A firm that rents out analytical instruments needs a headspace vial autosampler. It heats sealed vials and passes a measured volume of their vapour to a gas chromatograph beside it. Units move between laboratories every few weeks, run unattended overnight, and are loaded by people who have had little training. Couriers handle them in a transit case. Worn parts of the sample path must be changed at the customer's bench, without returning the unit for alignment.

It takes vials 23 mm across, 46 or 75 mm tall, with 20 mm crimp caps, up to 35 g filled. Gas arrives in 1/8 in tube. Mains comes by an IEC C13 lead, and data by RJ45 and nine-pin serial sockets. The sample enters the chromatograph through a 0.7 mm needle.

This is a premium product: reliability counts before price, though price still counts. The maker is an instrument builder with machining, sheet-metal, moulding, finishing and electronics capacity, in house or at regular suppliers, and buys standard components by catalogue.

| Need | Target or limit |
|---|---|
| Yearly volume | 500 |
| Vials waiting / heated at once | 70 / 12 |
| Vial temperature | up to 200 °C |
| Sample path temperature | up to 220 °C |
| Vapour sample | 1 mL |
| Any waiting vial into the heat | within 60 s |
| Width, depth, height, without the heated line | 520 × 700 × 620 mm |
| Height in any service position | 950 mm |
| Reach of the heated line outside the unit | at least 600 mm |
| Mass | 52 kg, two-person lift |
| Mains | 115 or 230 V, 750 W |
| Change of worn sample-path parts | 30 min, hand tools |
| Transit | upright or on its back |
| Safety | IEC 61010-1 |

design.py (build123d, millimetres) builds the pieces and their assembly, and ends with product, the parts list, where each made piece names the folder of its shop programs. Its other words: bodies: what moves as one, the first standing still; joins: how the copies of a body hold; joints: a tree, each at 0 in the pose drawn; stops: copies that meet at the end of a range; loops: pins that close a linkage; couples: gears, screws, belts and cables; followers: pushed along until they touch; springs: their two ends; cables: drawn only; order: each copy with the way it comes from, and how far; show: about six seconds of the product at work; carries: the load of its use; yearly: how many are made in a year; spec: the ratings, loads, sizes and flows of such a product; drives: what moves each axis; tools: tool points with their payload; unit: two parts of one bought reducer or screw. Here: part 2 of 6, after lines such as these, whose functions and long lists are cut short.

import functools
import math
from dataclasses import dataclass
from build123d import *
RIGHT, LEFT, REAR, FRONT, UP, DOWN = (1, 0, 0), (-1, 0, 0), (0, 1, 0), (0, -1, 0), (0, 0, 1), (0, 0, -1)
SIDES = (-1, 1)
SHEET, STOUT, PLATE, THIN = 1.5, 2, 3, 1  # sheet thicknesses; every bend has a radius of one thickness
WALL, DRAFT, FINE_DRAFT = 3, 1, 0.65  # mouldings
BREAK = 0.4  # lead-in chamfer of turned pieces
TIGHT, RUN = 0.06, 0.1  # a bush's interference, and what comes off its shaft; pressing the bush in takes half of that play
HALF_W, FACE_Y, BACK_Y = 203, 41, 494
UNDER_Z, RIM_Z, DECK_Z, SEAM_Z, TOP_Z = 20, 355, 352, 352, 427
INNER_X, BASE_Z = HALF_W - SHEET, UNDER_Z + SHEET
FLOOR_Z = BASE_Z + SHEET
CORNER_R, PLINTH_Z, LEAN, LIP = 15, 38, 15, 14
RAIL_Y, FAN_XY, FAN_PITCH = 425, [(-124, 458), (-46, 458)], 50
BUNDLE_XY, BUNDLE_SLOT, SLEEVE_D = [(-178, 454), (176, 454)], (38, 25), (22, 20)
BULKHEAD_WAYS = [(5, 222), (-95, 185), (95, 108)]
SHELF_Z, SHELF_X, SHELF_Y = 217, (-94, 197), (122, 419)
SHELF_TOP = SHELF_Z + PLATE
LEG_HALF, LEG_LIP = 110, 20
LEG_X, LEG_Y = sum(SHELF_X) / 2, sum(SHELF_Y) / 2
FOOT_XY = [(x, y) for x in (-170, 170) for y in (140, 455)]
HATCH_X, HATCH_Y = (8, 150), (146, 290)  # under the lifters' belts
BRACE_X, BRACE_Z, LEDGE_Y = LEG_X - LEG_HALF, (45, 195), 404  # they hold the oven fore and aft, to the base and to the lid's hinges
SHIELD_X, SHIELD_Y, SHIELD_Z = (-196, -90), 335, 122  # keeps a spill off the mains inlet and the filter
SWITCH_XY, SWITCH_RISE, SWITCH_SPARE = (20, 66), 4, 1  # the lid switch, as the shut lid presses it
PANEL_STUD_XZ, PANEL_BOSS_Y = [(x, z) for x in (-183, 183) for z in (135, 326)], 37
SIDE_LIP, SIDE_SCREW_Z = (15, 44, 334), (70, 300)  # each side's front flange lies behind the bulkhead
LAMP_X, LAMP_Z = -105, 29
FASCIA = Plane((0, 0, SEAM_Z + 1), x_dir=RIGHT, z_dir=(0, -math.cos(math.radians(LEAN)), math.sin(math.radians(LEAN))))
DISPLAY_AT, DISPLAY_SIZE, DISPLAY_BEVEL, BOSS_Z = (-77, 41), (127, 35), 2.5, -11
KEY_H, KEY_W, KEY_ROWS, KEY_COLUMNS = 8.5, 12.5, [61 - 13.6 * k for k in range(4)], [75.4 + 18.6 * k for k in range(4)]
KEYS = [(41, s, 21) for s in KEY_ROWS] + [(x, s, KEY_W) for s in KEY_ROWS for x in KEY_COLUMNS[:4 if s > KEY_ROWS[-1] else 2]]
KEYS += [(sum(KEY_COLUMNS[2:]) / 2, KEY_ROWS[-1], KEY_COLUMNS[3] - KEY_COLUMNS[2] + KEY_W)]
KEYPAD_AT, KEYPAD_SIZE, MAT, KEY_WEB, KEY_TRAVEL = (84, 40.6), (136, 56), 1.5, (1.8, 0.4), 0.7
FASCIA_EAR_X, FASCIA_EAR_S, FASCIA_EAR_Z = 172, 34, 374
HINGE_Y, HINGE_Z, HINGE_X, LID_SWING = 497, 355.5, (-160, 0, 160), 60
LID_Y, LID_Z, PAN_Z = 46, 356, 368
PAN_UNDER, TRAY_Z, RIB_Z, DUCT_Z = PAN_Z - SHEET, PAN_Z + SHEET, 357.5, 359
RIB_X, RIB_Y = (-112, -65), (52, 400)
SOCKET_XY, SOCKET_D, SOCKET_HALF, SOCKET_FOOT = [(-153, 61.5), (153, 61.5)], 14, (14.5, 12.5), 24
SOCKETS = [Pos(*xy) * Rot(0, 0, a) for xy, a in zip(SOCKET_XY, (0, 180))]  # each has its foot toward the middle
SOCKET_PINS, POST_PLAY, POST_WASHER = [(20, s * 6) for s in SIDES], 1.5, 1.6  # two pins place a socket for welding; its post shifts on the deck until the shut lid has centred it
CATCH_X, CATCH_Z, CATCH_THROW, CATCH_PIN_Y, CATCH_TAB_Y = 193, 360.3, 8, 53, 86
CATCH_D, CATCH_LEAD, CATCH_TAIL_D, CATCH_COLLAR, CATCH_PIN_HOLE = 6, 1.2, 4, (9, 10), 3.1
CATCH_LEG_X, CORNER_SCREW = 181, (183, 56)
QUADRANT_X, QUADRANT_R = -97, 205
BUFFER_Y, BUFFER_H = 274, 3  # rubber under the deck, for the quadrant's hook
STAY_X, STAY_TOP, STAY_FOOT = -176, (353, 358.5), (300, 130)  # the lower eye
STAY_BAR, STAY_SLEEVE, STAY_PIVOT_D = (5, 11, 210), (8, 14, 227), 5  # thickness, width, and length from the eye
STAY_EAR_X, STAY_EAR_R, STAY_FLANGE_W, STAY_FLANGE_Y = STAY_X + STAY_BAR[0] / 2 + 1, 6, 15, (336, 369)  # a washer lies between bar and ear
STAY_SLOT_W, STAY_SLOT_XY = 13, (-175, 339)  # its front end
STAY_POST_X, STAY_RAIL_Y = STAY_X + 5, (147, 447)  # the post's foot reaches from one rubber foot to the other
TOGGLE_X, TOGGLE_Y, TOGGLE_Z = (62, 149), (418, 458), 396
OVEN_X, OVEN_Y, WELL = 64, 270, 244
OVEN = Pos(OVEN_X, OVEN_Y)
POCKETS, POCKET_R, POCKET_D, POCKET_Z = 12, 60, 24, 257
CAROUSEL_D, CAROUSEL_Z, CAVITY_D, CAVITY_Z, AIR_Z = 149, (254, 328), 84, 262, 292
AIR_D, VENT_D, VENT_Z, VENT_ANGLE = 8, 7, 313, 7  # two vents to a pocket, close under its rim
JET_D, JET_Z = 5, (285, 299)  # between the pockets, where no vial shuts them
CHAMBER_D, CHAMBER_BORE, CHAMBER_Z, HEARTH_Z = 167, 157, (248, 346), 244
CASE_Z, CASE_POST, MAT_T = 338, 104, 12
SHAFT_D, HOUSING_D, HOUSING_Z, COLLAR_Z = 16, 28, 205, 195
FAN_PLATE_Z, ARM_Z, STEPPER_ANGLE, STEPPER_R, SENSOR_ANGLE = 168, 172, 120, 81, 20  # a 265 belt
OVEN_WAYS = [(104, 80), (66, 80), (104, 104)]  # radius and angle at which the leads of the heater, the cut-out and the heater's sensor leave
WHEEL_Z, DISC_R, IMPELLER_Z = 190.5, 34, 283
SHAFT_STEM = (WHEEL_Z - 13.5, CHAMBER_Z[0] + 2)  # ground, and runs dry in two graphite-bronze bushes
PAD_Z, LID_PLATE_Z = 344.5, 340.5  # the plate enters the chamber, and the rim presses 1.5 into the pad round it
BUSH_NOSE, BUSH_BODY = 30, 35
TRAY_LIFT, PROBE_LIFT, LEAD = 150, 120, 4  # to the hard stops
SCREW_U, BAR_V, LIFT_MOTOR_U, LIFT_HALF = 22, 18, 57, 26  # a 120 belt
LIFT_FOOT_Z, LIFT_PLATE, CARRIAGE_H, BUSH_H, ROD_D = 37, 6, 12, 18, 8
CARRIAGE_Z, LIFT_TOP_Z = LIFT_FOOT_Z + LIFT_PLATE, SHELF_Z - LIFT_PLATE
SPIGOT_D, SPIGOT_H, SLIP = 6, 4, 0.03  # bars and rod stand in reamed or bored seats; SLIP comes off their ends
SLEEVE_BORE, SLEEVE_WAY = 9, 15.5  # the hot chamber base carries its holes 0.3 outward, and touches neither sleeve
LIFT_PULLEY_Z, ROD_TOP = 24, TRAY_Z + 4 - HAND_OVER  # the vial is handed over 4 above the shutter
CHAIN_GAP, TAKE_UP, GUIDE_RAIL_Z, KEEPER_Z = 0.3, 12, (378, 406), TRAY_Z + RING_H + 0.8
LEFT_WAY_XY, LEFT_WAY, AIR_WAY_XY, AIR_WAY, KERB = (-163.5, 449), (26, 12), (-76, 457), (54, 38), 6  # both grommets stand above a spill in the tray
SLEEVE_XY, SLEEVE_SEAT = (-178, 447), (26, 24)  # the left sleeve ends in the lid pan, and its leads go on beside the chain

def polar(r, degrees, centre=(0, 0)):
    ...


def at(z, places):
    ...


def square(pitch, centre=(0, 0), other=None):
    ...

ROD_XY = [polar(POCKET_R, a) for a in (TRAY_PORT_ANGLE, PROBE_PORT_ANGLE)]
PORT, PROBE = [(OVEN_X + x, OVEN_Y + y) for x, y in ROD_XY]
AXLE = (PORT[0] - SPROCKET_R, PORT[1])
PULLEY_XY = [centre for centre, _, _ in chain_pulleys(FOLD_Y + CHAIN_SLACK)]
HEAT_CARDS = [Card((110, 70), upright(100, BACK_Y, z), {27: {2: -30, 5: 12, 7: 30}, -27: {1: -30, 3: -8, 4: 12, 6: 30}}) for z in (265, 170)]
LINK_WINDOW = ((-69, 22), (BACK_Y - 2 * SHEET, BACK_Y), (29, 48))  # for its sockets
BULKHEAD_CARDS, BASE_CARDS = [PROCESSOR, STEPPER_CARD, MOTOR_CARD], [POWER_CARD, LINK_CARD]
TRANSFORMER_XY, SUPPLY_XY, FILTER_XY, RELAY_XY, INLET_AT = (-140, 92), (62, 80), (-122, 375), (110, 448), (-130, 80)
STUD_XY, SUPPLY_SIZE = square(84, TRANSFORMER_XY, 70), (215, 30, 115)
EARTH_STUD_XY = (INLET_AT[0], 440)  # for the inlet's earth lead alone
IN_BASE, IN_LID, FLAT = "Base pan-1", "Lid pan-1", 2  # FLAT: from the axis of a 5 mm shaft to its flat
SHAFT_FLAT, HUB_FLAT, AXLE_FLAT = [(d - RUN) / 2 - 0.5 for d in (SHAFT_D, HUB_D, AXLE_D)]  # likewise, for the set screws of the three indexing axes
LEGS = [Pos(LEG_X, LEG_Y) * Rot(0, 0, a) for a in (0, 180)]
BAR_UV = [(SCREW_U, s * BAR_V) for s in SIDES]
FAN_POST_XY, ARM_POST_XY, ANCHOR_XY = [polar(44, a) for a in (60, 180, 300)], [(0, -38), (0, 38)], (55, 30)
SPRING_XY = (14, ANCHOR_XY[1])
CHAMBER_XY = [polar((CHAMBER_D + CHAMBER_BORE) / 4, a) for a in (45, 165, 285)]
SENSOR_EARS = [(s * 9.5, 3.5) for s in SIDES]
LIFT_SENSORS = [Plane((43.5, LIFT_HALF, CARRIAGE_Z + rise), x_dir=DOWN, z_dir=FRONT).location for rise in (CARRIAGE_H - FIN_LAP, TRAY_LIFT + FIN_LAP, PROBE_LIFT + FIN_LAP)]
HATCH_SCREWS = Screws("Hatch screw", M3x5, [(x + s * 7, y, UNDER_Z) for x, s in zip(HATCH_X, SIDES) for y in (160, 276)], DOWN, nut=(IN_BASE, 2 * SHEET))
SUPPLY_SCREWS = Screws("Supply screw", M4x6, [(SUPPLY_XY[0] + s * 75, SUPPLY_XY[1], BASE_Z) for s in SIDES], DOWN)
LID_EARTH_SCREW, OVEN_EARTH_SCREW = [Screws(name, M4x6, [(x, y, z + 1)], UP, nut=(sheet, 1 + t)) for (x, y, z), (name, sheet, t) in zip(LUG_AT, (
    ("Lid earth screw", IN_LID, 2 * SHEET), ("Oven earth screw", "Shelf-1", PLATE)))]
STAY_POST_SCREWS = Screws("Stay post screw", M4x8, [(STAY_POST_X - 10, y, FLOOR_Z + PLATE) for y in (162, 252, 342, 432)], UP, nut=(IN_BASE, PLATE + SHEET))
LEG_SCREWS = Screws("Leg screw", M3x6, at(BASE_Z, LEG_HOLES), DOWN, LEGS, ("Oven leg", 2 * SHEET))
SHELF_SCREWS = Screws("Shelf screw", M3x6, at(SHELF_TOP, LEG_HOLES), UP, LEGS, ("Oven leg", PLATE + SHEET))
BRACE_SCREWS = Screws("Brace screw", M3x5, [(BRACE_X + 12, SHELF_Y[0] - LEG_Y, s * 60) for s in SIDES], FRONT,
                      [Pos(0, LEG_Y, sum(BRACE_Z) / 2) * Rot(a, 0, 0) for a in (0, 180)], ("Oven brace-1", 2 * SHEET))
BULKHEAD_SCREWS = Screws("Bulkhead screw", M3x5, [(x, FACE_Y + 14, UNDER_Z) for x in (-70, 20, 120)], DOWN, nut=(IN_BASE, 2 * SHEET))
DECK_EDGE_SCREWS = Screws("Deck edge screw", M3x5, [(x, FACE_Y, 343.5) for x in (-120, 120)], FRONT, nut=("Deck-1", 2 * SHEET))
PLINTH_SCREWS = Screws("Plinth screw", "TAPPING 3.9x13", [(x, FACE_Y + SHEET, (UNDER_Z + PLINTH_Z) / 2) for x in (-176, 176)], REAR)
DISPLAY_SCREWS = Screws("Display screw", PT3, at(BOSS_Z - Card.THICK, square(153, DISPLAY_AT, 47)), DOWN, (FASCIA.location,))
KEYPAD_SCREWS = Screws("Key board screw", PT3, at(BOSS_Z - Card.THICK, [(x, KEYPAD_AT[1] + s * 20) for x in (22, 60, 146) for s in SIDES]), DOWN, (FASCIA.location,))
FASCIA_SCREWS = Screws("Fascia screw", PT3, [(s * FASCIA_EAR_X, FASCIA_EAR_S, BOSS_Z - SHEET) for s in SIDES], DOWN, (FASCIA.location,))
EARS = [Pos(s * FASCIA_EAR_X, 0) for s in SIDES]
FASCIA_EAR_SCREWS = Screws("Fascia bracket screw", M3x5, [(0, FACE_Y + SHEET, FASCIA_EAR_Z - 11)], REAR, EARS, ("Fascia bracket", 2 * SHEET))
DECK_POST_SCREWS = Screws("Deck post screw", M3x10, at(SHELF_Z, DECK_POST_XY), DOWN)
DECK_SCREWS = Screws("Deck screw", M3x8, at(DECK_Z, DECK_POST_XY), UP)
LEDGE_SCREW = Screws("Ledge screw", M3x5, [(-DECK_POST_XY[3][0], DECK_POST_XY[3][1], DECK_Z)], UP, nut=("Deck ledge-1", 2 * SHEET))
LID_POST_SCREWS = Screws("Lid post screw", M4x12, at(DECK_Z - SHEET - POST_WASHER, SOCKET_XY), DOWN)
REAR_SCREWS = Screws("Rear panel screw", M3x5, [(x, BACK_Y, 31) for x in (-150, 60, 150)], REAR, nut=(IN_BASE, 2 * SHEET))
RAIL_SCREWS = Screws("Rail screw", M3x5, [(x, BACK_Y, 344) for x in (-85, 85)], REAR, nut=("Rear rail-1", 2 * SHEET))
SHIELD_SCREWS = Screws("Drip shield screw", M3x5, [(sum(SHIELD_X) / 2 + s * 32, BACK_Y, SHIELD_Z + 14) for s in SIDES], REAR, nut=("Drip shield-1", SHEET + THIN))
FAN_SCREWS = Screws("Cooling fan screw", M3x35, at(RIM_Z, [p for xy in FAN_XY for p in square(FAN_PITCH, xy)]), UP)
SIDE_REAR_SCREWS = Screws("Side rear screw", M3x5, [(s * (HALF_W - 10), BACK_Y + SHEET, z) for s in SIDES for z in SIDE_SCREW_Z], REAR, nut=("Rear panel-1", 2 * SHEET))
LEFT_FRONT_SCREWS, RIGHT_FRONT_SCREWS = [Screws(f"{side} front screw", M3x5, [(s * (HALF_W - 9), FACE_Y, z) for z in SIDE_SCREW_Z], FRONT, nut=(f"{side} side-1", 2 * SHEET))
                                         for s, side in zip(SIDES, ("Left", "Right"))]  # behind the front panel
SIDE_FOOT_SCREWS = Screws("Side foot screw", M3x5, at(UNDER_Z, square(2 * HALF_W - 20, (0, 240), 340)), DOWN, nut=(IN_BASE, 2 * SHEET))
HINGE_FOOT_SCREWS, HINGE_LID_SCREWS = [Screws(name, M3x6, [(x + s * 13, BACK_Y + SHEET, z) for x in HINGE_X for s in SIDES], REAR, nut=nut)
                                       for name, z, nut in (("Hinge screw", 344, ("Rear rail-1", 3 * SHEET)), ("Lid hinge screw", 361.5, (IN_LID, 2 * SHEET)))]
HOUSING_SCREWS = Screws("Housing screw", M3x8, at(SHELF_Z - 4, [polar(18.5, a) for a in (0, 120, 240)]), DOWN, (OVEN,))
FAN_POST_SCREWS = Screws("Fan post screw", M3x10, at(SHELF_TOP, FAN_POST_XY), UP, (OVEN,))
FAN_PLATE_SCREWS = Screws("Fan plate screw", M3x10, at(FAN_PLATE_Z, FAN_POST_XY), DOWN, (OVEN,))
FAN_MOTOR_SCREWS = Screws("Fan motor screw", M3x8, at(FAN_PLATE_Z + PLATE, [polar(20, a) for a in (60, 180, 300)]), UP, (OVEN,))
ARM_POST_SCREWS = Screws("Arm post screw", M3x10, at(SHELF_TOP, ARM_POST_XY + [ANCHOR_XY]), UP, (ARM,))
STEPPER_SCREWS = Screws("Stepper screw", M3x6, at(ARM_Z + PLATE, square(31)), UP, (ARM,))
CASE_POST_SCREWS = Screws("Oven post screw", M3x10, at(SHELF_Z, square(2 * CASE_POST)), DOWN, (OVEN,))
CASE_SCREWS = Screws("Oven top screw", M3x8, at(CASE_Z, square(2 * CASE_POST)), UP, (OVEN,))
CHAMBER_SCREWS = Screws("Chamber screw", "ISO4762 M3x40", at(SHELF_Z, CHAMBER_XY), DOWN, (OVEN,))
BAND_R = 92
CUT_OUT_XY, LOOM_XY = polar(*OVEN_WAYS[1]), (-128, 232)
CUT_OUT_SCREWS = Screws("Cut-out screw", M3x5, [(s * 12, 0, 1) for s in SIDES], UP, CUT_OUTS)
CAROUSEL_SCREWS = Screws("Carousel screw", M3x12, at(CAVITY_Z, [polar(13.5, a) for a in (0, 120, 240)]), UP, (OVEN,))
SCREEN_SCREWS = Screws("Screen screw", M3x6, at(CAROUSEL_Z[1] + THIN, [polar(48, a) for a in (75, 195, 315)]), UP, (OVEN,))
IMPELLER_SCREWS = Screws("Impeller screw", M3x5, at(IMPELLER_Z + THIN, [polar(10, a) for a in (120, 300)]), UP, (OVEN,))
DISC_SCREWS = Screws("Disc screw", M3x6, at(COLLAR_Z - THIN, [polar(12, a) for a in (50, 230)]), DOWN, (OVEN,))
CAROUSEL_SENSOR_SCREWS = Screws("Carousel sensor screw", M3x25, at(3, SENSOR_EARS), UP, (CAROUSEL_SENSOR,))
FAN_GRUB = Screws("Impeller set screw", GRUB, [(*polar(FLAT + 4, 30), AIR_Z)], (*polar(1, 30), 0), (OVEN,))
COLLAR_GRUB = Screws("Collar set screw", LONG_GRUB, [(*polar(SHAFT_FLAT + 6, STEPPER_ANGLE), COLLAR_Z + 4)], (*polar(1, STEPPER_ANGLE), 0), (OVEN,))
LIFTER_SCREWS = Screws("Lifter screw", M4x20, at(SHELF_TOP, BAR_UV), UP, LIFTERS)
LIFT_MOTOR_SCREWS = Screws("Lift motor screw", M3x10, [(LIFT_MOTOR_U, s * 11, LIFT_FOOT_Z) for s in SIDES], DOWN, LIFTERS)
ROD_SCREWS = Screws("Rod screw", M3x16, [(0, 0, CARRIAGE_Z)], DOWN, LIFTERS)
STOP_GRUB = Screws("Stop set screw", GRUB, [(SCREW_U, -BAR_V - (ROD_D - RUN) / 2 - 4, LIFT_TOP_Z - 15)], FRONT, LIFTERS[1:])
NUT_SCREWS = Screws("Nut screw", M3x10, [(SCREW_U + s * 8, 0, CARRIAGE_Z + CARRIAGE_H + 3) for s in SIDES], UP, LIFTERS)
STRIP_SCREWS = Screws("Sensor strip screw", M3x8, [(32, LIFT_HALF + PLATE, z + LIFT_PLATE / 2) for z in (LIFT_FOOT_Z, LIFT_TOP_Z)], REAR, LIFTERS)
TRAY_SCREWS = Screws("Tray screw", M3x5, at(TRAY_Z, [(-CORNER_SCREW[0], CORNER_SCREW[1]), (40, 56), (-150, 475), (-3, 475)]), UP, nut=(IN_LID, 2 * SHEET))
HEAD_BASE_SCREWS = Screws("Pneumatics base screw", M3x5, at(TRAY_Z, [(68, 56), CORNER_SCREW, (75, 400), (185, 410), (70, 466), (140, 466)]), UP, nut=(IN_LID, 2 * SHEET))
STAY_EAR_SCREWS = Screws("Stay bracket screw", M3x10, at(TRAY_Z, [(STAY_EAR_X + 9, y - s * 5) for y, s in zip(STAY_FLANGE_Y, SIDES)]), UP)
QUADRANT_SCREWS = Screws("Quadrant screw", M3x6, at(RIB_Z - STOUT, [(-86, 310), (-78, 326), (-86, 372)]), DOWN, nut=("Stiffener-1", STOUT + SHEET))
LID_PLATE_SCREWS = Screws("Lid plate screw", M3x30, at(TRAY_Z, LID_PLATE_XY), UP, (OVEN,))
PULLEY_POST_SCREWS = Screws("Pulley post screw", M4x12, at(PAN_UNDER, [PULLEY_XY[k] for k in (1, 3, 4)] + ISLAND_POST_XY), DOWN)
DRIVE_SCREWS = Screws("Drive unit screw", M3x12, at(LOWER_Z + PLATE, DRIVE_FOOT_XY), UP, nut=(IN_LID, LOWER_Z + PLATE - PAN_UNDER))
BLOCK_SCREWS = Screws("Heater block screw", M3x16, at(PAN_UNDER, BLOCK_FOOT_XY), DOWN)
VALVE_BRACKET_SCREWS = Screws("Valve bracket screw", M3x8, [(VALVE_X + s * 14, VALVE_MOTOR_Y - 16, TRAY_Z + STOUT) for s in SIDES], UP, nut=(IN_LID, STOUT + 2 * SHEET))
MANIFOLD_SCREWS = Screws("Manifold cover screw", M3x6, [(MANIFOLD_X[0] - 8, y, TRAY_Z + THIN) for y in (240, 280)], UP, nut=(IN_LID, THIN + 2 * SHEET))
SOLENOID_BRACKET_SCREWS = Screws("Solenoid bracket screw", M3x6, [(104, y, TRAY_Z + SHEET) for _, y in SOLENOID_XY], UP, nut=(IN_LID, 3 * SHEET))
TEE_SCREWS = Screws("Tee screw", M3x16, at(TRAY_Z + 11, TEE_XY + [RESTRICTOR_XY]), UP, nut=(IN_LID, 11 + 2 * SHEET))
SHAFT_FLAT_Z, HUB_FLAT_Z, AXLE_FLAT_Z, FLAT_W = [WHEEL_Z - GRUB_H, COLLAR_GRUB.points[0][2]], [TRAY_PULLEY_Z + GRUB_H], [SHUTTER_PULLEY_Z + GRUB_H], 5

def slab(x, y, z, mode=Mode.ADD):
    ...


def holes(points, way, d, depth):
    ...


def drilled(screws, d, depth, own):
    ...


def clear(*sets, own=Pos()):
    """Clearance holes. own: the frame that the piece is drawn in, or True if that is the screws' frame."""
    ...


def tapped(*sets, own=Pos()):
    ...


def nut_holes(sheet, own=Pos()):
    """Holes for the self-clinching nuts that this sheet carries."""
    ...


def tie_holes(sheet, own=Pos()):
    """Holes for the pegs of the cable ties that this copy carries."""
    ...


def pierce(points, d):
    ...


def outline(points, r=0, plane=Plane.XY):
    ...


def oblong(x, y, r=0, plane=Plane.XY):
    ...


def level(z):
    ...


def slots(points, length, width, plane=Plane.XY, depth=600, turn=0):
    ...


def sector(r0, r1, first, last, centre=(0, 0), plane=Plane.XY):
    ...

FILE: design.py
def turned(start, *steps, bore=(), edge=BREAK):
    """Revolves steps of (diameter, height at which it ends) from the height start, less a bore given alike; the four rims get a lead-in."""
    def side(rows, way):
        points, z = [], start
        for d, end in rows:
            points += [(d / 2, z), (d / 2, end)]
            z = end
        (r0, z0), (r1, z1) = points[0], points[-1]
        return [(r0 - way * edge, z0), (r0, z0 + edge), *points[1:-1], (r1, z1 - edge), (r1 - way * edge, z1)] if edge else points
    inner = side(bore, -1) if bore else [(0, start), (0, steps[-1][1])]
    revolve(outline(side(steps, 1) + inner[::-1], plane=Plane.XZ), Axis.Z)


def tap_ends(z, d=3, depth=10, ways=(UP, DOWN)):
    pitch = {3: 0.5, 4: 0.7}[d]
    for end, way in zip(z, ways):
        holes([(0, 0, end)], way, d, depth)
        holes([(0, 0, end)], way, d - pitch, depth + 3 * pitch)


def flats(seat, heights):
    """Flats for set screws, toward x."""
    for z in heights:
        slab((seat, seat + 1), (-5, 5), (z - FLAT_W / 2, z + FLAT_W / 2), Mode.SUBTRACT)


def flange(a, b, out, up, height, angle=90, t=SHEET, ears=(0, 0)):
    """Folds the sheet up from the edge a to b of its outer face, where it runs toward out. height: outside, from the mould line; ears lengthen the leg's ends."""
    a, b, out, up = map(Vector, (a, b, out, up))
    along, plane = (b - a).normalized(), Plane(a, x_dir=out, z_dir=out.cross(up))
    extrude(sector(t, 2 * t, -90, angle - 90, (0, 2 * t), plane), (b - a).length, dir=along)
    root, leg = [polar(r, angle - 90, (0, 2 * t)) for r in (t, 2 * t)], height - 2 * t * math.tan(math.radians(angle / 2))
    side = outline([*root, *[polar(leg, angle, p) for p in root[::-1]]], plane=Plane(a - along * ears[0], x_dir=out, z_dir=plane.z_dir))
    extrude(side, (b - a).length + sum(ears), dir=along)


def pan(x, y, z, up, sides, t=SHEET):
    """A web (its outer face at the one plain number of x, y, z) with flanges that stand along up. sides: {way: height or (height, from, to)}; all sizes outside."""
    axis = lambda way: [abs(v) for v in way].index(1)
    k, box = axis(up), [x, y, z]
    face = box[k]
    web = [list(r) if i != k else [face, face + sum(up) * t] for i, r in enumerate(box)]
    for way in sides:
        web[axis(way)][sum(way) > 0] -= sum(way) * 2 * t
    slab(*web)
    for way, size in sides.items():
        j = axis(way)
        i = 3 - j - k
        height, *span = size if isinstance(size, tuple) else (size,)
        ends = [[{k: face, j: web[j][sum(way) > 0], i: v}[n] for n in range(3)] for v in span or web[i]]
        whole = [not span and abs(w - o) > 1e-6 for w, o in zip(web[i], box[i])]
        flange(*ends, way, up, height, t=t, ears=[w * (2 * t if j < i else t - 0.3) for w in whole])


def boss(points, z0, z1, d, hole, into=0):
    """Screw bosses that hang from a wall at z0 down to z1; into: how far the hole enters the wall."""
    slope, base = math.tan(math.radians(FINE_DRAFT)), (Align.CENTER, Align.CENTER, Align.MIN)
    with Locations(*at(z1, points)):
        Cone(d / 2, d / 2 + (z0 - z1) * slope, z0 - z1, align=base)
        Cone(hole / 2, hole / 2 - (z0 - z1 + into) * slope, z0 - z1 + into, align=base, mode=Mode.SUBTRACT)


def cap_body(x, top, radius, back, inset=0.0, bottom=0.0):
    """The outside of a front moulding, or with inset its inside: the face lies on z = 0. top: its upper edge; back: the rest of its side view, as (y, z)."""
    deep, lean = 70, 70 * math.tan(math.radians(DRAFT))
    with BuildPart() as body:
        plan = [(x[0] + inset - lean * 0.4, -deep), (x[1] - inset + lean * 0.4, -deep), (x[1] - inset - lean * 0.6, -inset), (x[0] + inset + lean * 0.6, -inset)]
        extrude(outline(plan, plane=Plane.XZ), 400, both=True)
        fillet(body.edges().filter_by(Axis.Y).group_by(Axis.Z)[-1], radius - inset)
        extrude(outline([(bottom, 1), top, *back], plane=Plane.YZ), 400, both=True, mode=Mode.INTERSECT)
    return body.part


def side_view(plane, y, z):
    return tuple(plane.to_local_coords(Vector(0, y, z)))[1:]


# Cabinet

def make_base_pan():
    with BuildPart() as p:
        pan((-INNER_X, INNER_X), (FACE_Y + SHEET, BACK_Y - SHEET), BASE_Z, UP, {LEFT: 16, RIGHT: 16, FRONT: (16, -160, 160), REAR: (16, -180, 180)})
        nut_holes("Base pan")
        clear(SUPPLY_SCREWS, LEG_SCREWS)
        pierce(STUD_XY + [EARTH_STUD_XY], 4)
        tie_holes(IN_BASE)
        extrude(oblong(HATCH_X, HATCH_Y, 6), FLOOR_Z, mode=Mode.SUBTRACT)
        standoff_holes(BASE_CARDS)
        slots([(LEG_X + 14 * k, y) for k in range(-6, 7) for y in (330, 375)], 36, 5, turn=90)  # air inlet
        slab(*LINK_WINDOW, Mode.SUBTRACT)
    return p.part


def make_hatch():
    with BuildPart() as p:
        extrude(oblong((HATCH_X[0] - 14, HATCH_X[1] + 14), (HATCH_Y[0] - 7, HATCH_Y[1] + 7), 6, level(UNDER_Z)), SHEET)
        clear(HATCH_SCREWS)
        pierce(FOOT_XY[2:3], 36)
    return p.part


def standoff_holes(cards):
    with Locations(*[s for c in cards for s in c.standoffs]):
        Cylinder(2.1, 2 * SHEET + 1, mode=Mode.SUBTRACT)


def make_front_bulkhead():
    with BuildPart() as p:
        pan((-INNER_X, INNER_X), FACE_Y, (UNDER_Z, TOP_Z - 1), REAR, {DOWN: (20, -160, 160)})
        clear(BULKHEAD_SCREWS, DECK_EDGE_SCREWS, PLINTH_SCREWS, FASCIA_EAR_SCREWS, LEFT_FRONT_SCREWS, RIGHT_FRONT_SCREWS)
        holes([(x, FACE_Y, z) for x, z in PANEL_STUD_XZ], REAR, 9, SHEET)
        standoff_holes(BULKHEAD_CARDS)
        holes([(s * CATCH_X, FACE_Y, CATCH_Z) for s in SIDES], REAR, 7.6, SHEET)
        slots(BULKHEAD_WAYS, *BUNDLE_SLOT, Plane.XZ, -100)
    return p.part


def make_rear_panel():
    with BuildPart() as p:
        pan((-INNER_X, INNER_X), BACK_Y, (BASE_Z, RIM_Z - SHEET), FRONT, {LEFT: (LIP, 44, 332), RIGHT: (LIP, 44, 332)})
        clear(REAR_SCREWS, RAIL_SCREWS, HINGE_FOOT_SCREWS, SHIELD_SCREWS)
        nut_holes("Rear panel")
        standoff_holes(HEAT_CARDS)
        slab((INLET_AT[0] - 15, INLET_AT[0] + 15), (BACK_Y - 2, BACK_Y), (INLET_AT[1] - 25, INLET_AT[1] + 25), Mode.SUBTRACT)
        slots([(x, z) for x in (-140, -90, -40) for z in range(200, 300, 10)], 40, 4, Plane.XZ, -600)
        slab(*LINK_WINDOW, Mode.SUBTRACT)
    return p.part


def make_drip_shield():
    with BuildPart() as p:
        pan(SHIELD_X, (SHIELD_Y, BACK_Y - SHEET), SHIELD_Z, UP, {LEFT: 10, RIGHT: 10, FRONT: 10, REAR: 22}, THIN)
        nut_holes("Drip shield")
    return p.part


def side_panel(s, name):
    with BuildPart() as p:
        for z in ((UNDER_Z + 2 * SHEET, SIDE_LIP[1] - 2), (SIDE_LIP[2] + 2, RIM_Z - 2 * SHEET)):
            slab((s * HALF_W, s * INNER_X), (FACE_Y + 0.5, FACE_Y + 3 * SHEET), z)
        pan(s * HALF_W, (FACE_Y + SHEET, BACK_Y + SHEET), (UNDER_Z, RIM_Z), (-s, 0, 0),
            {UP: (10, FACE_Y + 2, RAIL_Y - 0.5), DOWN: (16, FACE_Y + 4, BACK_Y - 4), REAR: (16, 26, 336), FRONT: SIDE_LIP})
        nut_holes(name)
        slab((s * HALF_W, s * INNER_X), (RAIL_Y + 1.5, BACK_Y - SHEET), (RIM_Z - 4, RIM_Z - 0.5))
        clear(SIDE_REAR_SCREWS, SIDE_FOOT_SCREWS)
    return p.part


def make_right_side():
    return side_panel(1, "Right side")


def make_left_side():
    return side_panel(-1, "Left side")


def make_rear_rail():
    with BuildPart() as p:
        pan((-INNER_X + 0.3, INNER_X - 0.3), (RAIL_Y, BACK_Y - SHEET), RIM_Z, DOWN, {FRONT: LIP, REAR: 18})
        nut_holes("Rear rail")
        slots(BUNDLE_XY, *BUNDLE_SLOT, turn=90)
        clear(FAN_SCREWS)
        for centre in FAN_XY:
            for r in (11, 17, 23):
                spoke = math.degrees(1.5 / r)
                for a in range(0, 360, 90):
                    extrude(sector(r, r + 3.5, a + spoke, a + 90 - spoke, centre, level(RIM_Z)), SHEET, dir=DOWN, mode=Mode.SUBTRACT)
    return p.part


def quadrant_slot():
    slots([(QUADRANT_X, 350)], 140, 6, turn=90)


def make_deck_ledge():
    with BuildPart() as p:
        pan((-INNER_X + 4, INNER_X - 4), (LEDGE_Y, RAIL_Y), DECK_Z - SHEET, DOWN, {REAR: DECK_Z - SHEET - RIM_Z + LIP})
        clear(DECK_SCREWS)
        quadrant_slot()
        nut_holes("Deck ledge")
    return p.part


def make_deck():
    with BuildPart() as p:
        pan((-INNER_X + 1, INNER_X - 1), (FACE_Y + SHEET, RAIL_Y - 0.5), DECK_Z, DOWN, {FRONT: (LIP, -170, 170)})
        extrude(oblong((OVEN_X - WELL / 2, OVEN_X + WELL / 2), (OVEN_Y - WELL / 2, OVEN_Y + WELL / 2)), 600, mode=Mode.SUBTRACT)
        clear(DECK_SCREWS, LEDGE_SCREW)
        pierce(SOCKET_XY, LID_POST_SCREWS.d + 2 * POST_PLAY)
        pierce([SWITCH_XY], 8.2)
        nut_holes("Deck")
        rows = [y + 9.6 * k for y in (82, 150, 218) for k in range(6)]
        slots([(x, y) for x in (-158, -99) for y in rows] + [(-158, 286 + 9.6 * k) for k in range(6)], 40, 3.5)
        quadrant_slot()
        slots([(STAY_SLOT_XY[0], RAIL_Y)], 2 * (RAIL_Y - STAY_SLOT_XY[1]), STAY_SLOT_W, turn=90)
    return p.part


def make_well_wall():
    """Two sides of the well. It is welded under the deck, and its end closes on the other copy."""
    with BuildPart() as p:
        outer = WELL / 2 + SHEET
        pan(-outer, (0.2 - WELL / 2, outer), (CASE_Z + 0.5, DECK_Z - SHEET), RIGHT, {REAR: 2 * outer})
    return p.part


def make_oven_leg():
    with BuildPart() as p:
        pan((-LEG_HALF, LEG_HALF), SHELF_Y[0] - LEG_Y, (FLOOR_Z, SHELF_Z), REAR, {UP: LEG_LIP, DOWN: LEG_LIP})
        nut_holes("Oven leg", LEGS[0])
        tie_holes("Oven leg-2", LEGS[1])
        for leg in LEGS:
            clear(BRACE_SCREWS, own=leg)
        extrude(oblong((-85, 85), (60, 180), 15, Plane.XZ), 300, mode=Mode.SUBTRACT)
    return p.part


def make_oven_brace():
    with BuildPart() as p:
        pan(BRACE_X, (SHELF_Y[0] + SHEET, SHELF_Y[1] - SHEET), BRACE_Z, RIGHT, {FRONT: LEG_LIP, REAR: LEG_LIP})
        nut_holes("Oven brace")
        tie_holes("Oven brace-1")
    return p.part


def make_shelf():
    with BuildPart() as p:
        extrude(oblong(SHELF_X, SHELF_Y, 4, level(SHELF_Z)), PLATE)
        clear(SHELF_SCREWS, DECK_POST_SCREWS, FAN_POST_SCREWS, ARM_POST_SCREWS, CASE_POST_SCREWS, CHAMBER_SCREWS, LIFTER_SCREWS)
        tapped(HOUSING_SCREWS, CAROUSEL_SENSOR_SCREWS)
        nut_holes("Shelf")
        tie_holes("Shelf-1")
        pierce([(OVEN_X, OVEN_Y)], HOUSING_D + 0.3)
        pierce([PORT, PROBE], 14.3)
        pierce([polar(r, a, (OVEN_X, OVEN_Y)) for r, a in OVEN_WAYS], 14)
    return p.part


def post(d, z, thread=3):
    with BuildPart() as p:
        turned(z[0], (d, z[1]))
        tap_ends(z, thread, 12 if thread == 4 else 9)
    return p.part


def spacer(d, z, bore=3.4):
    with BuildPart() as p:
        turned(z[0], (d, z[1]), bore=[(bore, z[1])], edge=0.3)
    return p.part


def make_deck_post():
    return post(10, (SHELF_TOP, DECK_Z - SHEET))


def make_ledge_post():
    return post(10, (SHELF_TOP, DECK_Z - 2 * SHEET))


def make_lid_post():
    with BuildPart() as p:
        turned(DECK_Z, (SOCKET_D - 0.4, PAN_UNDER), edge=0)
        for rim, size in ((-1, 2), (0, BREAK)):
            chamfer(p.edges().filter_by(GeomType.CIRCLE).sort_by(Axis.Z)[rim], size)
        tap_ends([DECK_Z], 4, 10)
    return p.part


def make_stay_post():
    with BuildPart() as p:
        y, z = STAY_FOOT
        pan((STAY_POST_X - 18, STAY_POST_X + PLATE), STAY_RAIL_Y, FLOOR_Z, UP, {RIGHT: 24}, PLATE)
        extrude(outline([(y - 60, FLOOR_Z + 24), (y + 30, FLOOR_Z + 24), (y + 11, z + 10), (y - 11, z + 10)], plane=Plane.YZ.offset(STAY_POST_X)), PLATE, dir=RIGHT)
        clear(STAY_POST_SCREWS)
        tie_holes("Stay post-1")
        holes([(STAY_POST_X, y, z)], RIGHT, 6.1, PLATE)
    return p.part


def front_shell(z, inset=0.0):
    """The front panel's or the plinth's body, drawn with its face on z = 0 and y upward."""
    rise, back = FACE_Y * math.tan(math.radians(DRAFT / 2)), -FACE_Y - bool(inset)
    return cap_body((-HALF_W, HALF_W), (z[1] - inset - rise, 1), CORNER_R, [(z[1] - inset, back), (z[0] + inset, back)], inset, z[0] + inset + rise)


PANEL_Z = (PLINTH_Z + 1, SEAM_Z - 1)
PANEL_NOTCHES, PLINTH_NOTCH = [(LAMP_X, PANEL_Z[0], 5), (-95, PANEL_Z[1], 36)], (LAMP_X, PLINTH_Z, 5)


def cable_notch(x, z, half):
    corners = [(x - half, -FACE_Y), (x + half, -FACE_Y), (x + half - 1, 22 - FACE_Y), (x - half + 1, 22 - FACE_Y)]
    with BuildPart(mode=Mode.PRIVATE) as p:
        extrude(outline(corners, plane=Plane.XZ.offset(-z)), WALL + 1, both=True)
    return p.part


def make_front_panel():
    with BuildPart() as p:
        add(front_shell(PANEL_Z))
        add(front_shell(PANEL_Z, WALL), mode=Mode.SUBTRACT)
        boss(PANEL_STUD_XZ, -WALL, -PANEL_BOSS_Y, 9.6, 3.8)
        add([cable_notch(*notch) for notch in PANEL_NOTCHES], mode=Mode.SUBTRACT)
    return p.part


def make_plinth():
    with BuildPart() as p:
        add(front_shell((UNDER_Z, PLINTH_Z)))
        add(front_shell((UNDER_Z, PLINTH_Z), WALL - 1), mode=Mode.SUBTRACT)
        boss([(x, z) for x, _, z in PLINTH_SCREWS.points], 1 - WALL, -FACE_Y, 7.8, 3.2)
        holes([(LAMP_X, LAMP_Z, 0)], DOWN, 3.1, WALL)
        add(cable_notch(*PLINTH_NOTCH), mode=Mode.SUBTRACT)
    return p.part


def fascia_body(inset=0.0):
    past = 5 * bool(inset)
    corners = [side_view(FASCIA, y, z) for y, z in ((FACE_Y + past, TOP_Z - inset), (FACE_Y + past, FASCIA.origin.Z - past), (-10, FASCIA.origin.Z - past))]
    return cap_body((-HALF_W, HALF_W), side_view(FASCIA, 10, TOP_Z - inset), CORNER_R, corners, inset)


def display_window(rim=0, z=0):
    return oblong(*[(middle - size / 2 - rim, middle + size / 2 + rim) for middle, size in zip(DISPLAY_AT, DISPLAY_SIZE)], plane=level(z))


def make_fascia():
    with BuildPart() as p:
        add(fascia_body())
        add(fascia_body(WALL), mode=Mode.SUBTRACT)
        boss([xyz[:2] for xyz in DISPLAY_SCREWS.points + FASCIA_SCREWS.points], -WALL, BOSS_Z, 5.8, 2.3, 1)
        boss([xyz[:2] for xyz in KEYPAD_SCREWS.points], -WALL, BOSS_Z + MAT, 5.8, 2.3)  # shoulders for the mat
        boss([xyz[:2] for xyz in KEYPAD_SCREWS.points], -WALL, BOSS_Z, 4.6, 2.3, 1)  # through the mat, so that the board is clamped hard
        with BuildSketch():
            add(display_window())
            for x, s, w in KEYS:
                with Locations((x, s)):
                    RectangleRounded(w + 1, KEY_H + 1, 1.5)
        extrude(amount=-WALL, mode=Mode.SUBTRACT)
        loft([display_window(DISPLAY_BEVEL).face(), display_window(0, -DISPLAY_BEVEL).face()], ruled=True, mode=Mode.SUBTRACT)
    return p.part

def make_key_mat():
    with BuildPart() as p:
        with BuildSketch(level(BOSS_Z)):
            with Locations(KEYPAD_AT):
                RectangleRounded(*KEYPAD_SIZE, 3)
        extrude(amount=MAT)
        for rim, height, mode in ((0, 13.5, Mode.ADD), (KEY_WEB[0], MAT - KEY_WEB[1], Mode.SUBTRACT)):  # each key hangs in a thin web
            with BuildSketch(level(BOSS_Z)):
                for x, s, w in KEYS:
                    with Locations((x, s)):
                        RectangleRounded(w + 2 * rim, KEY_H + 2 * rim, 1 + rim)
            extrude(amount=height, mode=mode)
        holes(KEYPAD_SCREWS.points, UP, 4.7, 5)
    return p.part


def make_fascia_bracket():
    with BuildPart() as p:
        seat = FASCIA.from_local_coords((0, FASCIA_EAR_S, BOSS_Z))
        front = seat.Y - (seat.Z - FASCIA_EAR_Z) * math.tan(math.radians(LEAN)) + 2 * SHEET * math.tan(math.radians(45 + LEAN / 2))
        slab((-8, 8), (front, FACE_Y - 2 * SHEET), (FASCIA_EAR_Z, FASCIA_EAR_Z + SHEET))
        flange((-8, front, FASCIA_EAR_Z), (8, front, FASCIA_EAR_Z), FRONT, UP, 20, 90 + LEAN)
        flange(*[(x, FACE_Y - 2 * SHEET, FASCIA_EAR_Z + SHEET) for x in (-8, 8)], REAR, DOWN, 18)
        clear(FASCIA_SCREWS, own=EARS[1])
        nut_holes("Fascia bracket", EARS[0])
    return p.part


# Oven

def make_bearing_housing():
    with BuildPart() as p:
        turned(HOUSING_Z, (HOUSING_D, SHELF_Z - 4), (44, SHELF_Z), (HOUSING_D, CHAMBER_Z[0]), bore=[(20, CHAMBER_Z[0])])
        clear(HOUSING_SCREWS, own=True)
    return p.part


def make_thrust_washer():
    return spacer(22, (0, 2), SHAFT_D + 0.2)


def make_carousel_shaft():
    with BuildPart() as p:
        turned(SHAFT_STEM[0], (SHAFT_D - RUN, SHAFT_STEM[1]), (36, CAROUSEL_Z[0]), (SHAFT_D - RUN, CAROUSEL_Z[0] + 5), bore=[(8, CAROUSEL_Z[0] + 5)])
        holes(CAROUSEL_SCREWS.points, DOWN, 3, 13)
        flats(SHAFT_FLAT, SHAFT_FLAT_Z)
    return p.part


def make_shaft_collar():
    with BuildPart() as p:
        turned(COLLAR_Z, (32, HOUSING_Z - 2.1), bore=[(SHAFT_D, HOUSING_Z - 2.1)])
        holes(DISC_SCREWS.points, UP, 3, 10)
        holes([(0, 0, COLLAR_GRUB.points[0][2])], COLLAR_GRUB.way, 3, 20)
    return p.part


def make_sensor_disc():
    with BuildPart() as p:
        turned(COLLAR_Z - THIN, (2 * DISC_R, COLLAR_Z), bore=[(SHAFT_D + 0.2, COLLAR_Z)], edge=0)
        with BuildSketch():
            with PolarLocations(DISC_R, POCKETS, SENSOR_ANGLE):
                Rectangle(14, 1.5)
            with PolarLocations(DISC_R, 1, SENSOR_ANGLE):
                Rectangle(14, 4)  # pocket 1
        extrude(amount=COLLAR_Z, mode=Mode.SUBTRACT)
        clear(DISC_SCREWS, own=True)
    return p.part


POCKET_XY, WEB_XY = [[polar(POCKET_R, 360 / POCKETS * (k + half)) for k in range(POCKETS)] for half in (0, 0.5)]
VENT_XY = [polar(POCKET_R, 360 / POCKETS * k + s * VENT_ANGLE) for k in range(POCKETS) for s in SIDES]
AIR_HOLES = [(xy, VENT_Z, VENT_D) for xy in VENT_XY] + [(xy, AIR_Z, AIR_D) for xy in POCKET_XY] + [(xy, z, JET_D) for xy in WEB_XY for z in JET_Z]


def make_carousel():
    with BuildPart() as p:
        turned(CAROUSEL_Z[0], (CAROUSEL_D, CAROUSEL_Z[1]), bore=[(SHAFT_D, CAVITY_Z), (CAVITY_D, CAROUSEL_Z[1])])
        holes(at(POCKET_Z, POCKET_XY), UP, POCKET_D, 100)
        with Locations(*at(CAROUSEL_Z[1], POCKET_XY)):
            Cone(POCKET_D / 2, POCKET_D / 2 + 0.8, 0.8, align=(Align.CENTER, Align.CENTER, Align.MAX), mode=Mode.SUBTRACT)
        pierce(POCKET_XY, ROD_D + 4)
        for (x, y), z, d in AIR_HOLES:
            holes([(x / 2, y / 2, z)], (x, y, 0), d, CAROUSEL_D)
        clear(CAROUSEL_SCREWS, own=True)
        tapped(SCREEN_SCREWS, own=True)
    return p.part


def make_fan_screen():
    with BuildPart() as p:
        extrude(outline([polar(53, 15 + 60 * k) for k in range(6)], 2, level(CAROUSEL_Z[1])), THIN)
        pierce([(0, 0)] + [polar(r, first + 360 / n * k) for r, n, first in ((12, 3, 75), (24, 12, 0), (36, 12, 15)) for k in range(n)], 8.5)
        clear(SCREEN_SCREWS, own=True)
    return p.part


def make_impeller():
    with BuildPart() as p:
        turned(IMPELLER_Z, (32, IMPELLER_Z + THIN), edge=0)
        for a in range(0, 360, 60):
            spot = lambda r, v: polar(v, a + 90, polar(r, a))
            extrude(outline([spot(0, -4), spot(38, -4), spot(38, 3), spot(0, 3)], plane=level(IMPELLER_Z)), THIN, dir=UP)
            flange(*at(IMPELLER_Z, [spot(21, 3), spot(38, 3)]), (*polar(1, a + 90), 0), UP, 17, t=THIN)
        pierce([(0, 0)], 13.2)
        clear(IMPELLER_SCREWS, own=True)
    return p.part


def make_impeller_hub():
    with BuildPart() as p:
        turned(IMPELLER_Z - 4, (27, IMPELLER_Z), (13, AIR_Z + 5), bore=[(5, AIR_Z + 5)])
        holes(IMPELLER_SCREWS.points, DOWN, 3, 6)
        holes([(0, 0, AIR_Z)], FAN_GRUB.way, 3, 8)
    return p.part


def make_chamber():
    with BuildPart() as p:
        turned(CHAMBER_Z[0], (CHAMBER_D, CHAMBER_Z[1]), bore=[(CHAMBER_BORE, CHAMBER_Z[1])], edge=0.8)
        tapped(CHAMBER_SCREWS, own=True)
    return p.part


def make_chamber_base():
    with BuildPart() as p:
        turned(HEARTH_Z, (CHAMBER_D + 6, CHAMBER_Z[0]), bore=[(HOUSING_D + 0.5, CHAMBER_Z[0])], edge=0)
        pierce(ROD_XY, SLEEVE_WAY)
        clear(CHAMBER_SCREWS, own=True)
        tapped(CUT_OUT_SCREWS, own=OVEN)
    return p.part


def make_chamber_spacer():
    return spacer(8, (SHELF_TOP, HEARTH_Z))


def make_sensor_spacer():
    return spacer(6, (-16, 0))


def make_plate_spacer():
    return spacer(6, (PAD_Z, PAN_UNDER))


def make_oven_post():
    return post(10, (SHELF_TOP, CASE_Z - THIN))


def make_fan_post():
    return post(8, (FAN_PLATE_Z + PLATE, SHELF_Z))


def make_arm_post():
    return post(8, (ARM_Z + PLATE, SHELF_Z))


def make_anchor_post():
    return post(8, (ARM_Z, SHELF_Z))


def make_fan_plate():
    with BuildPart() as p:
        extrude(outline([polar(58, a) for a in (60, 180, 300)], 7, level(FAN_PLATE_Z)), PLATE)
        pierce([(0, 0)], 16.3)
        clear(FAN_PLATE_SCREWS, FAN_MOTOR_SCREWS, own=True)
    return p.part


def make_stepper_arm():
    with BuildPart() as p:
        extrude(oblong((-22, 22), (-46, 46), 8, level(ARM_Z)), PLATE)
        pierce([(0, 0)], 22.3)
        pierce(ARM_POST_XY[:1], 3.4)
        slots(ARM_POST_XY[1:], 9, 3.4)
        pierce([SPRING_XY], 3)
        clear(STEPPER_SCREWS, own=True)
    return p.part


CASE_HALF = WELL / 2 + 2 * THIN  # its top runs on under the well's walls


def make_oven_enclosure():
    with BuildPart() as p:
        pan((-CASE_HALF, CASE_HALF), (-CASE_HALF, CASE_HALF), CASE_Z, DOWN, {way: CASE_Z - SHELF_TOP - 0.5 for way in (LEFT, RIGHT, FRONT, REAR)}, THIN)
        pierce([(0, 0)], CHAMBER_D + 1.5)
        clear(CASE_SCREWS, own=True)
    return p.part


def insulation(bore):
    """A layer of glass-fibre needle mat, cut as felt"""
    extrude(oblong((THIN - CASE_HALF, CASE_HALF - THIN), (THIN - CASE_HALF, CASE_HALF - THIN), 4), MAT_T)
    pierce([(0, 0)], bore)
    for x, y in square(2):
        slab((x * (CASE_POST - 6), x * CASE_HALF), (y * (CASE_POST - 6), y * CASE_HALF), (0, MAT_T), Mode.SUBTRACT)


def make_floor_insulation():
    with BuildPart() as p:
        insulation(HOUSING_D + 1)
        pierce(ROD_XY, 19)
        pierce(CHAMBER_XY, 12)
        pierce([polar(*way) for way in OVEN_WAYS[::2]], 14)
        slots([CUT_OUT_XY], 36, 20)
    return p.part


def make_wall_insulation():
    with BuildPart() as p:
        insulation(CHAMBER_D + 10)
        for (r, a), width in zip(OVEN_WAYS[::2], (26, 14)):
            slots([polar(r - 12, a)], 36, width, turn=a)
        slots([(0, -BAND_R + 4)], 30, 20, turn=90)
    return p.part


# Lifters

SEAT_625 = 15.99  # 16 N7, for a 625 bearing


def lifter_plate(z, nose):
    corners = [(-12, -9), (12, -LIFT_HALF), (38, -LIFT_HALF), *nose, (38, LIFT_HALF), (12, LIFT_HALF), (-12, 9)]
    extrude(outline(corners, 4, level(z)), LIFT_PLATE)
    pierce([(SCREW_U, 0)], 12)
    pierce(BAR_UV, SPIGOT_D)
    tapped(STRIP_SCREWS, own=True)


def make_lifter_foot():
    with BuildPart() as p:
        lifter_plate(LIFT_FOOT_Z, [(LIFT_MOTOR_U + u, v) for u, v in ((-12, -18), (16, -18), (16, 18), (-12, 18))])
        holes([(SCREW_U, 0, CARRIAGE_Z)], DOWN, SEAT_625, 5)
        pierce([(0, 0)], 8)
        pierce([(LIFT_MOTOR_U, 0)], 11.2)  # wide, so that the motor shifts to tension the belt
        drilled(LIFT_MOTOR_SCREWS, 4.2, LIFT_PLATE, True)
    return p.part


def make_lifter_head():
    with BuildPart() as p:
        lifter_plate(LIFT_TOP_Z, [])
        holes([(SCREW_U, 0, LIFT_TOP_Z)], UP, SEAT_625, 5)
        pierce([(0, 0)], 14.5)
    return p.part


def make_guide_bar():
    with BuildPart() as p:
        ends = (CARRIAGE_Z - SPIGOT_H, LIFT_TOP_Z + SPIGOT_H)
        turned(ends[0], (SPIGOT_D - SLIP, CARRIAGE_Z), (ROD_D - RUN, LIFT_TOP_Z), (SPIGOT_D - SLIP, ends[1]), edge=0.3)
        tap_ends(ends, 4, 13 + SPIGOT_H)
    return p.part


def make_carriage():
    with BuildPart() as p:
        body = [(-7, -6), (14, -25), (34, -25), (34, 4), (32, 13), (32, 18), (42, 18), (42, 21), (32, 21), (32, 25), (14, 25), (-7, 6)]
        extrude(outline(body, plane=level(CARRIAGE_Z)), CARRIAGE_H)  # the fin at its side breaks the sensors' beams
        fillet([e for e in p.edges().filter_by(Axis.Z) if e.center().X < 40 and (e.center().X < 30 or e.center().Y < 24)], 3.2)
        pierce(BAR_UV + [(SCREW_U, 0)], 10)
        holes([(0, 0, CARRIAGE_Z + CARRIAGE_H)], DOWN, ROD_D, SPIGOT_H)
        clear(ROD_SCREWS, own=True)
        holes(NUT_SCREWS.points, DOWN, 3, 20)
    return p.part


def make_carriage_bush():
    with BuildPart() as p:
        turned(CARRIAGE_Z, (10 + TIGHT, CARRIAGE_Z + CARRIAGE_H), (12, CARRIAGE_Z + BUSH_H), bore=[(ROD_D, CARRIAGE_Z + BUSH_H)], edge=0.3)
    return p.part


def make_lift_rod():
    with BuildPart() as p:
        foot = CARRIAGE_Z + CARRIAGE_H - SPIGOT_H
        turned(foot, (ROD_D - 2 * SLIP, foot + SPIGOT_H + 1), (ROD_D, ROD_TOP))
        tap_ends([foot])
    return p.part


def make_stroke_stop():
    """It slips over a bar and bears against the lifter's head; the set screw only keeps it up."""
    with BuildPart() as p:
        turned(CARRIAGE_Z + BUSH_H + PROBE_LIFT, (16, LIFT_TOP_Z), bore=[(ROD_D, LIFT_TOP_Z)], edge=0.3)
        holes([(0, 0, STOP_GRUB.points[0][2])], STOP_GRUB.way, 3, 10)
    return p.part


def make_sensor_strip():
    with BuildPart() as p:
        extrude(oblong((26, 56), (LIFT_FOOT_Z - 3, SHELF_Z - 0.2), 2, Plane.XZ.offset(-LIFT_HALF)), PLATE, dir=REAR)
        clear(STRIP_SCREWS, own=True)
        slots([(STRIP_SCREWS.points[1][0], SHELF_Z)], LIFT_PLATE + 3.4, 3.4, Plane.XZ, -100, 90)
        holes([(s * Pos(x, y)).position for s in LIFT_SENSORS for x, y in SENSOR_EARS], REAR, 3, PLATE)
    return p.part


# Lid

def lid_ways():
    """Openings that pass through the lid pan and what lies on it."""
    slots([LEFT_WAY_XY], *LEFT_WAY, turn=90)
    slots([PULLEY_XY[1]], TAKE_UP + 4.5, 4.5, turn=90)  # the fold's post slides to take up the chain
    slots(BUNDLE_XY[1:], *BUNDLE_SLOT, turn=90)
    slots([AIR_WAY_XY], *AIR_WAY, turn=90)
    pierce([PORT, PROBE], BUSH_NOSE + 0.2)
    extrude(oblong((TOGGLE_X[0] + 3, TOGGLE_X[1] - 3), (TOGGLE_Y[0] + 3, TOGGLE_Y[1] - 3), 2), 600, mode=Mode.SUBTRACT)
    clear(STAY_EAR_SCREWS, LID_PLATE_SCREWS, PULLEY_POST_SCREWS, BLOCK_SCREWS)


ON_PAN = (TRAY_SCREWS, HEAD_BASE_SCREWS, DRIVE_SCREWS, VALVE_BRACKET_SCREWS, MANIFOLD_SCREWS, SOLENOID_BRACKET_SCREWS, TEE_SCREWS, LID_EARTH_SCREW)


def make_lid_pan():
    with BuildPart() as p:
        pan((-HALF_W, HALF_W), (LID_Y, BACK_Y), PAN_Z, DOWN, {way: PAN_Z - LID_Z for way in (LEFT, RIGHT, FRONT, REAR)})
        lid_ways()
        slots([SLEEVE_XY], *SLEEVE_SEAT, turn=90)
        pierce([AXLE], 9)
        pierce([tuple((socket * Pos(*pin)).position)[:2] for socket in SOCKETS for pin in SOCKET_PINS], 2.5)
        nut_holes("Lid pan")
        holes([(s * CATCH_X, LID_Y, CATCH_Z) for s in SIDES], REAR, CATCH_D + 0.1, SHEET)
        slots([(CATCH_PIN_Y + CATCH_THROW / 2 - 0.1, CATCH_Z)], CATCH_THROW + 3.2, 3.2, Plane.YZ.offset(-300))
    return p.part


def channel(x, y, sides, z=RIB_Z):
    pan(x, y, z, UP, {way: PAN_UNDER - z for way in sides})


def make_stiffener():
    with BuildPart() as p:
        channel(RIB_X, RIB_Y, (LEFT, RIGHT))
        slots([PULLEY_XY[1]], TAKE_UP + 8.6, 8.6, turn=90)
        nut_holes("Stiffener")
    return p.part


def make_lid_socket():
    """A closed box, with a foot on one side."""
    with BuildPart() as p:
        (x, y), knee = SOCKET_HALF, PAN_UNDER - 2 * THIN
        ends = (2 * THIN - y, y - 2 * THIN)
        pan((-x, x), (-y, y), RIB_Z, UP, {way: PAN_UNDER - RIB_Z for way in (LEFT, FRONT, REAR)} | {RIGHT: (knee - RIB_Z, *ends)}, THIN)
        flange(*[(x - THIN, v, knee) for v in ends], UP, RIGHT, SOCKET_FOOT - x + THIN, t=THIN)
        pierce([(0, 0)], SOCKET_D)
        pierce(SOCKET_PINS, 2.5)
    return p.part


def make_air_duct():
    with BuildPart() as p:
        channel((FAN_XY[0][0] - 32, FAN_XY[1][0] + 32), (RAIL_Y, BACK_Y - 6), (LEFT, RIGHT, FRONT), DUCT_Z)
        pierce(FAN_XY, 50)
    return p.part


def catch_bracket(s):
    """Its leg is welded to the lid pan over the bolt, and its tab guides the bolt's tail."""
    with BuildPart() as p:
        pan(sorted((s * CATCH_LEG_X, s * (INNER_X - SHEET))), (LID_Y + 2 * SHEET, CATCH_TAB_Y + SHEET), PAN_UNDER, DOWN, {REAR: PAN_UNDER - LID_Z})
        slots([(s * (CORNER_SCREW[0] - 3.5), CORNER_SCREW[1])], 14, 7)  # round the corner screw's nut
        holes([(s * CATCH_X, CATCH_TAB_Y, CATCH_Z)], REAR, CATCH_TAIL_D + 0.3, SHEET)
    return p.part


def make_left_catch_bracket():
    return catch_bracket(-1)


def make_right_catch_bracket():
    return catch_bracket(1)


CATCH_PIN = CATCH_PIN_Y - LID_Y - SHEET  # along the bolt, from the inside of the lid's flange
CATCH_SEAT = CATCH_PIN + CATCH_COLLAR[1] / 2  # the spring bears on the bolt's shoulder


def make_catch_bolt():
    with BuildPart() as p:
        turned(-10.5, (CATCH_D, CATCH_SEAT), (CATCH_TAIL_D, CATCH_TAB_Y - LID_Y + 2), edge=0)
        for rim, size in ((0, CATCH_LEAD), (-1, BREAK)):
            chamfer(p.edges().filter_by(GeomType.CIRCLE).sort_by(Axis.Z)[rim], size)
        holes([(-5, 0, CATCH_PIN)], RIGHT, 2.98, 10)
    return p.part


def make_catch_collar():
    with BuildPart() as p:
        d, length = CATCH_COLLAR
        turned(CATCH_SEAT - length, (d, CATCH_SEAT), bore=[(CATCH_D + 0.1, CATCH_SEAT)], edge=0.3)
        holes([(-d / 2, 0, CATCH_PIN)], RIGHT, CATCH_PIN_HOLE, d)
    return p.part


def coil(outer, wire, length):
    with BuildPart() as p:
        turned(0, (outer, length), bore=[(outer - 2 * wire, length)], edge=0)
    return p.part


CATCH_SPRING = dict(outer=CATCH_D, wire=0.6, length=CATCH_TAB_Y - LID_Y - SHEET - CATCH_SEAT)


def make_catch_spring():
    return coil(**CATCH_SPRING)


def make_catch_button():
    with BuildPart() as p:
        extrude(oblong((-5, 31), (-5, 5), 1.5), 7)
        holes([(0, 0, 0)], UP, 2.98, 4.7)
        holes([(0, 0, 0)], UP, 2.8, 5.3)
    return p.part


def make_stay_bracket():
    with BuildPart() as p:
        knee = PAN_UNDER - 3 * SHEET
        pan((STAY_EAR_X, STAY_EAR_X + STAY_FLANGE_W), STAY_FLANGE_Y, PAN_UNDER, DOWN, {LEFT: PAN_UNDER - knee})
        with BuildSketch(Plane.YZ.offset(STAY_EAR_X)):
            with BuildLine():
                tip = ThreePointArc(*[polar(STAY_EAR_R, a, STAY_TOP) for a in (240, 270, 315)])
                Polyline(tip @ 0, *[(y, knee) for y in STAY_FLANGE_Y], tip @ 1)
            make_face()
        extrude(amount=SHEET, dir=RIGHT)
        clear(STAY_EAR_SCREWS)
        holes([(STAY_EAR_X, *STAY_TOP)], RIGHT, STAY_PIVOT_D + 0.1, SHEET)
    return p.part


def make_quadrant():
    with BuildPart() as p:
        x, knee, hinge = QUADRANT_X - STOUT / 2, RIB_Z - 2 * STOUT, (HINGE_Y, HINGE_Z)
        spot = lambda r, degrees: polar(r, 180 + degrees, hinge)
        pan((x, x + 30), (HINGE_Y - QUADRANT_R + 4, 383), RIB_Z, DOWN, {LEFT: 2 * STOUT + 0.5}, STOUT)
        hook = [spot(r, LID_SWING + math.degrees(math.asin((HINGE_Z - DECK_Z + SHEET + BUFFER_H) / r))) for r in (QUADRANT_R, QUADRANT_R + 26)]
        with BuildSketch(Plane.YZ.offset(x)):
            with BuildLine():
                Polyline(spot(QUADRANT_R, 8), (HINGE_Y - QUADRANT_R + 4, knee), (383, knee), spot(165, 22))
                Line(spot(165, 22), spot(186, 45))
                Polyline(spot(186, 45), spot(190, LID_SWING + 5.5), spot(QUADRANT_R + 26, LID_SWING + 5.5), *hook[::-1])  # the hook meets the buffer
                ThreePointArc(hook[0], spot(QUADRANT_R, 30), spot(QUADRANT_R, 8))
            make_face()
        extrude(amount=STOUT)
        clear(QUADRANT_SCREWS)
        slots([PULLEY_XY[1]], TAKE_UP + 7, 7, level(RIB_Z - STOUT), turn=90)  # for a driver
    return p.part
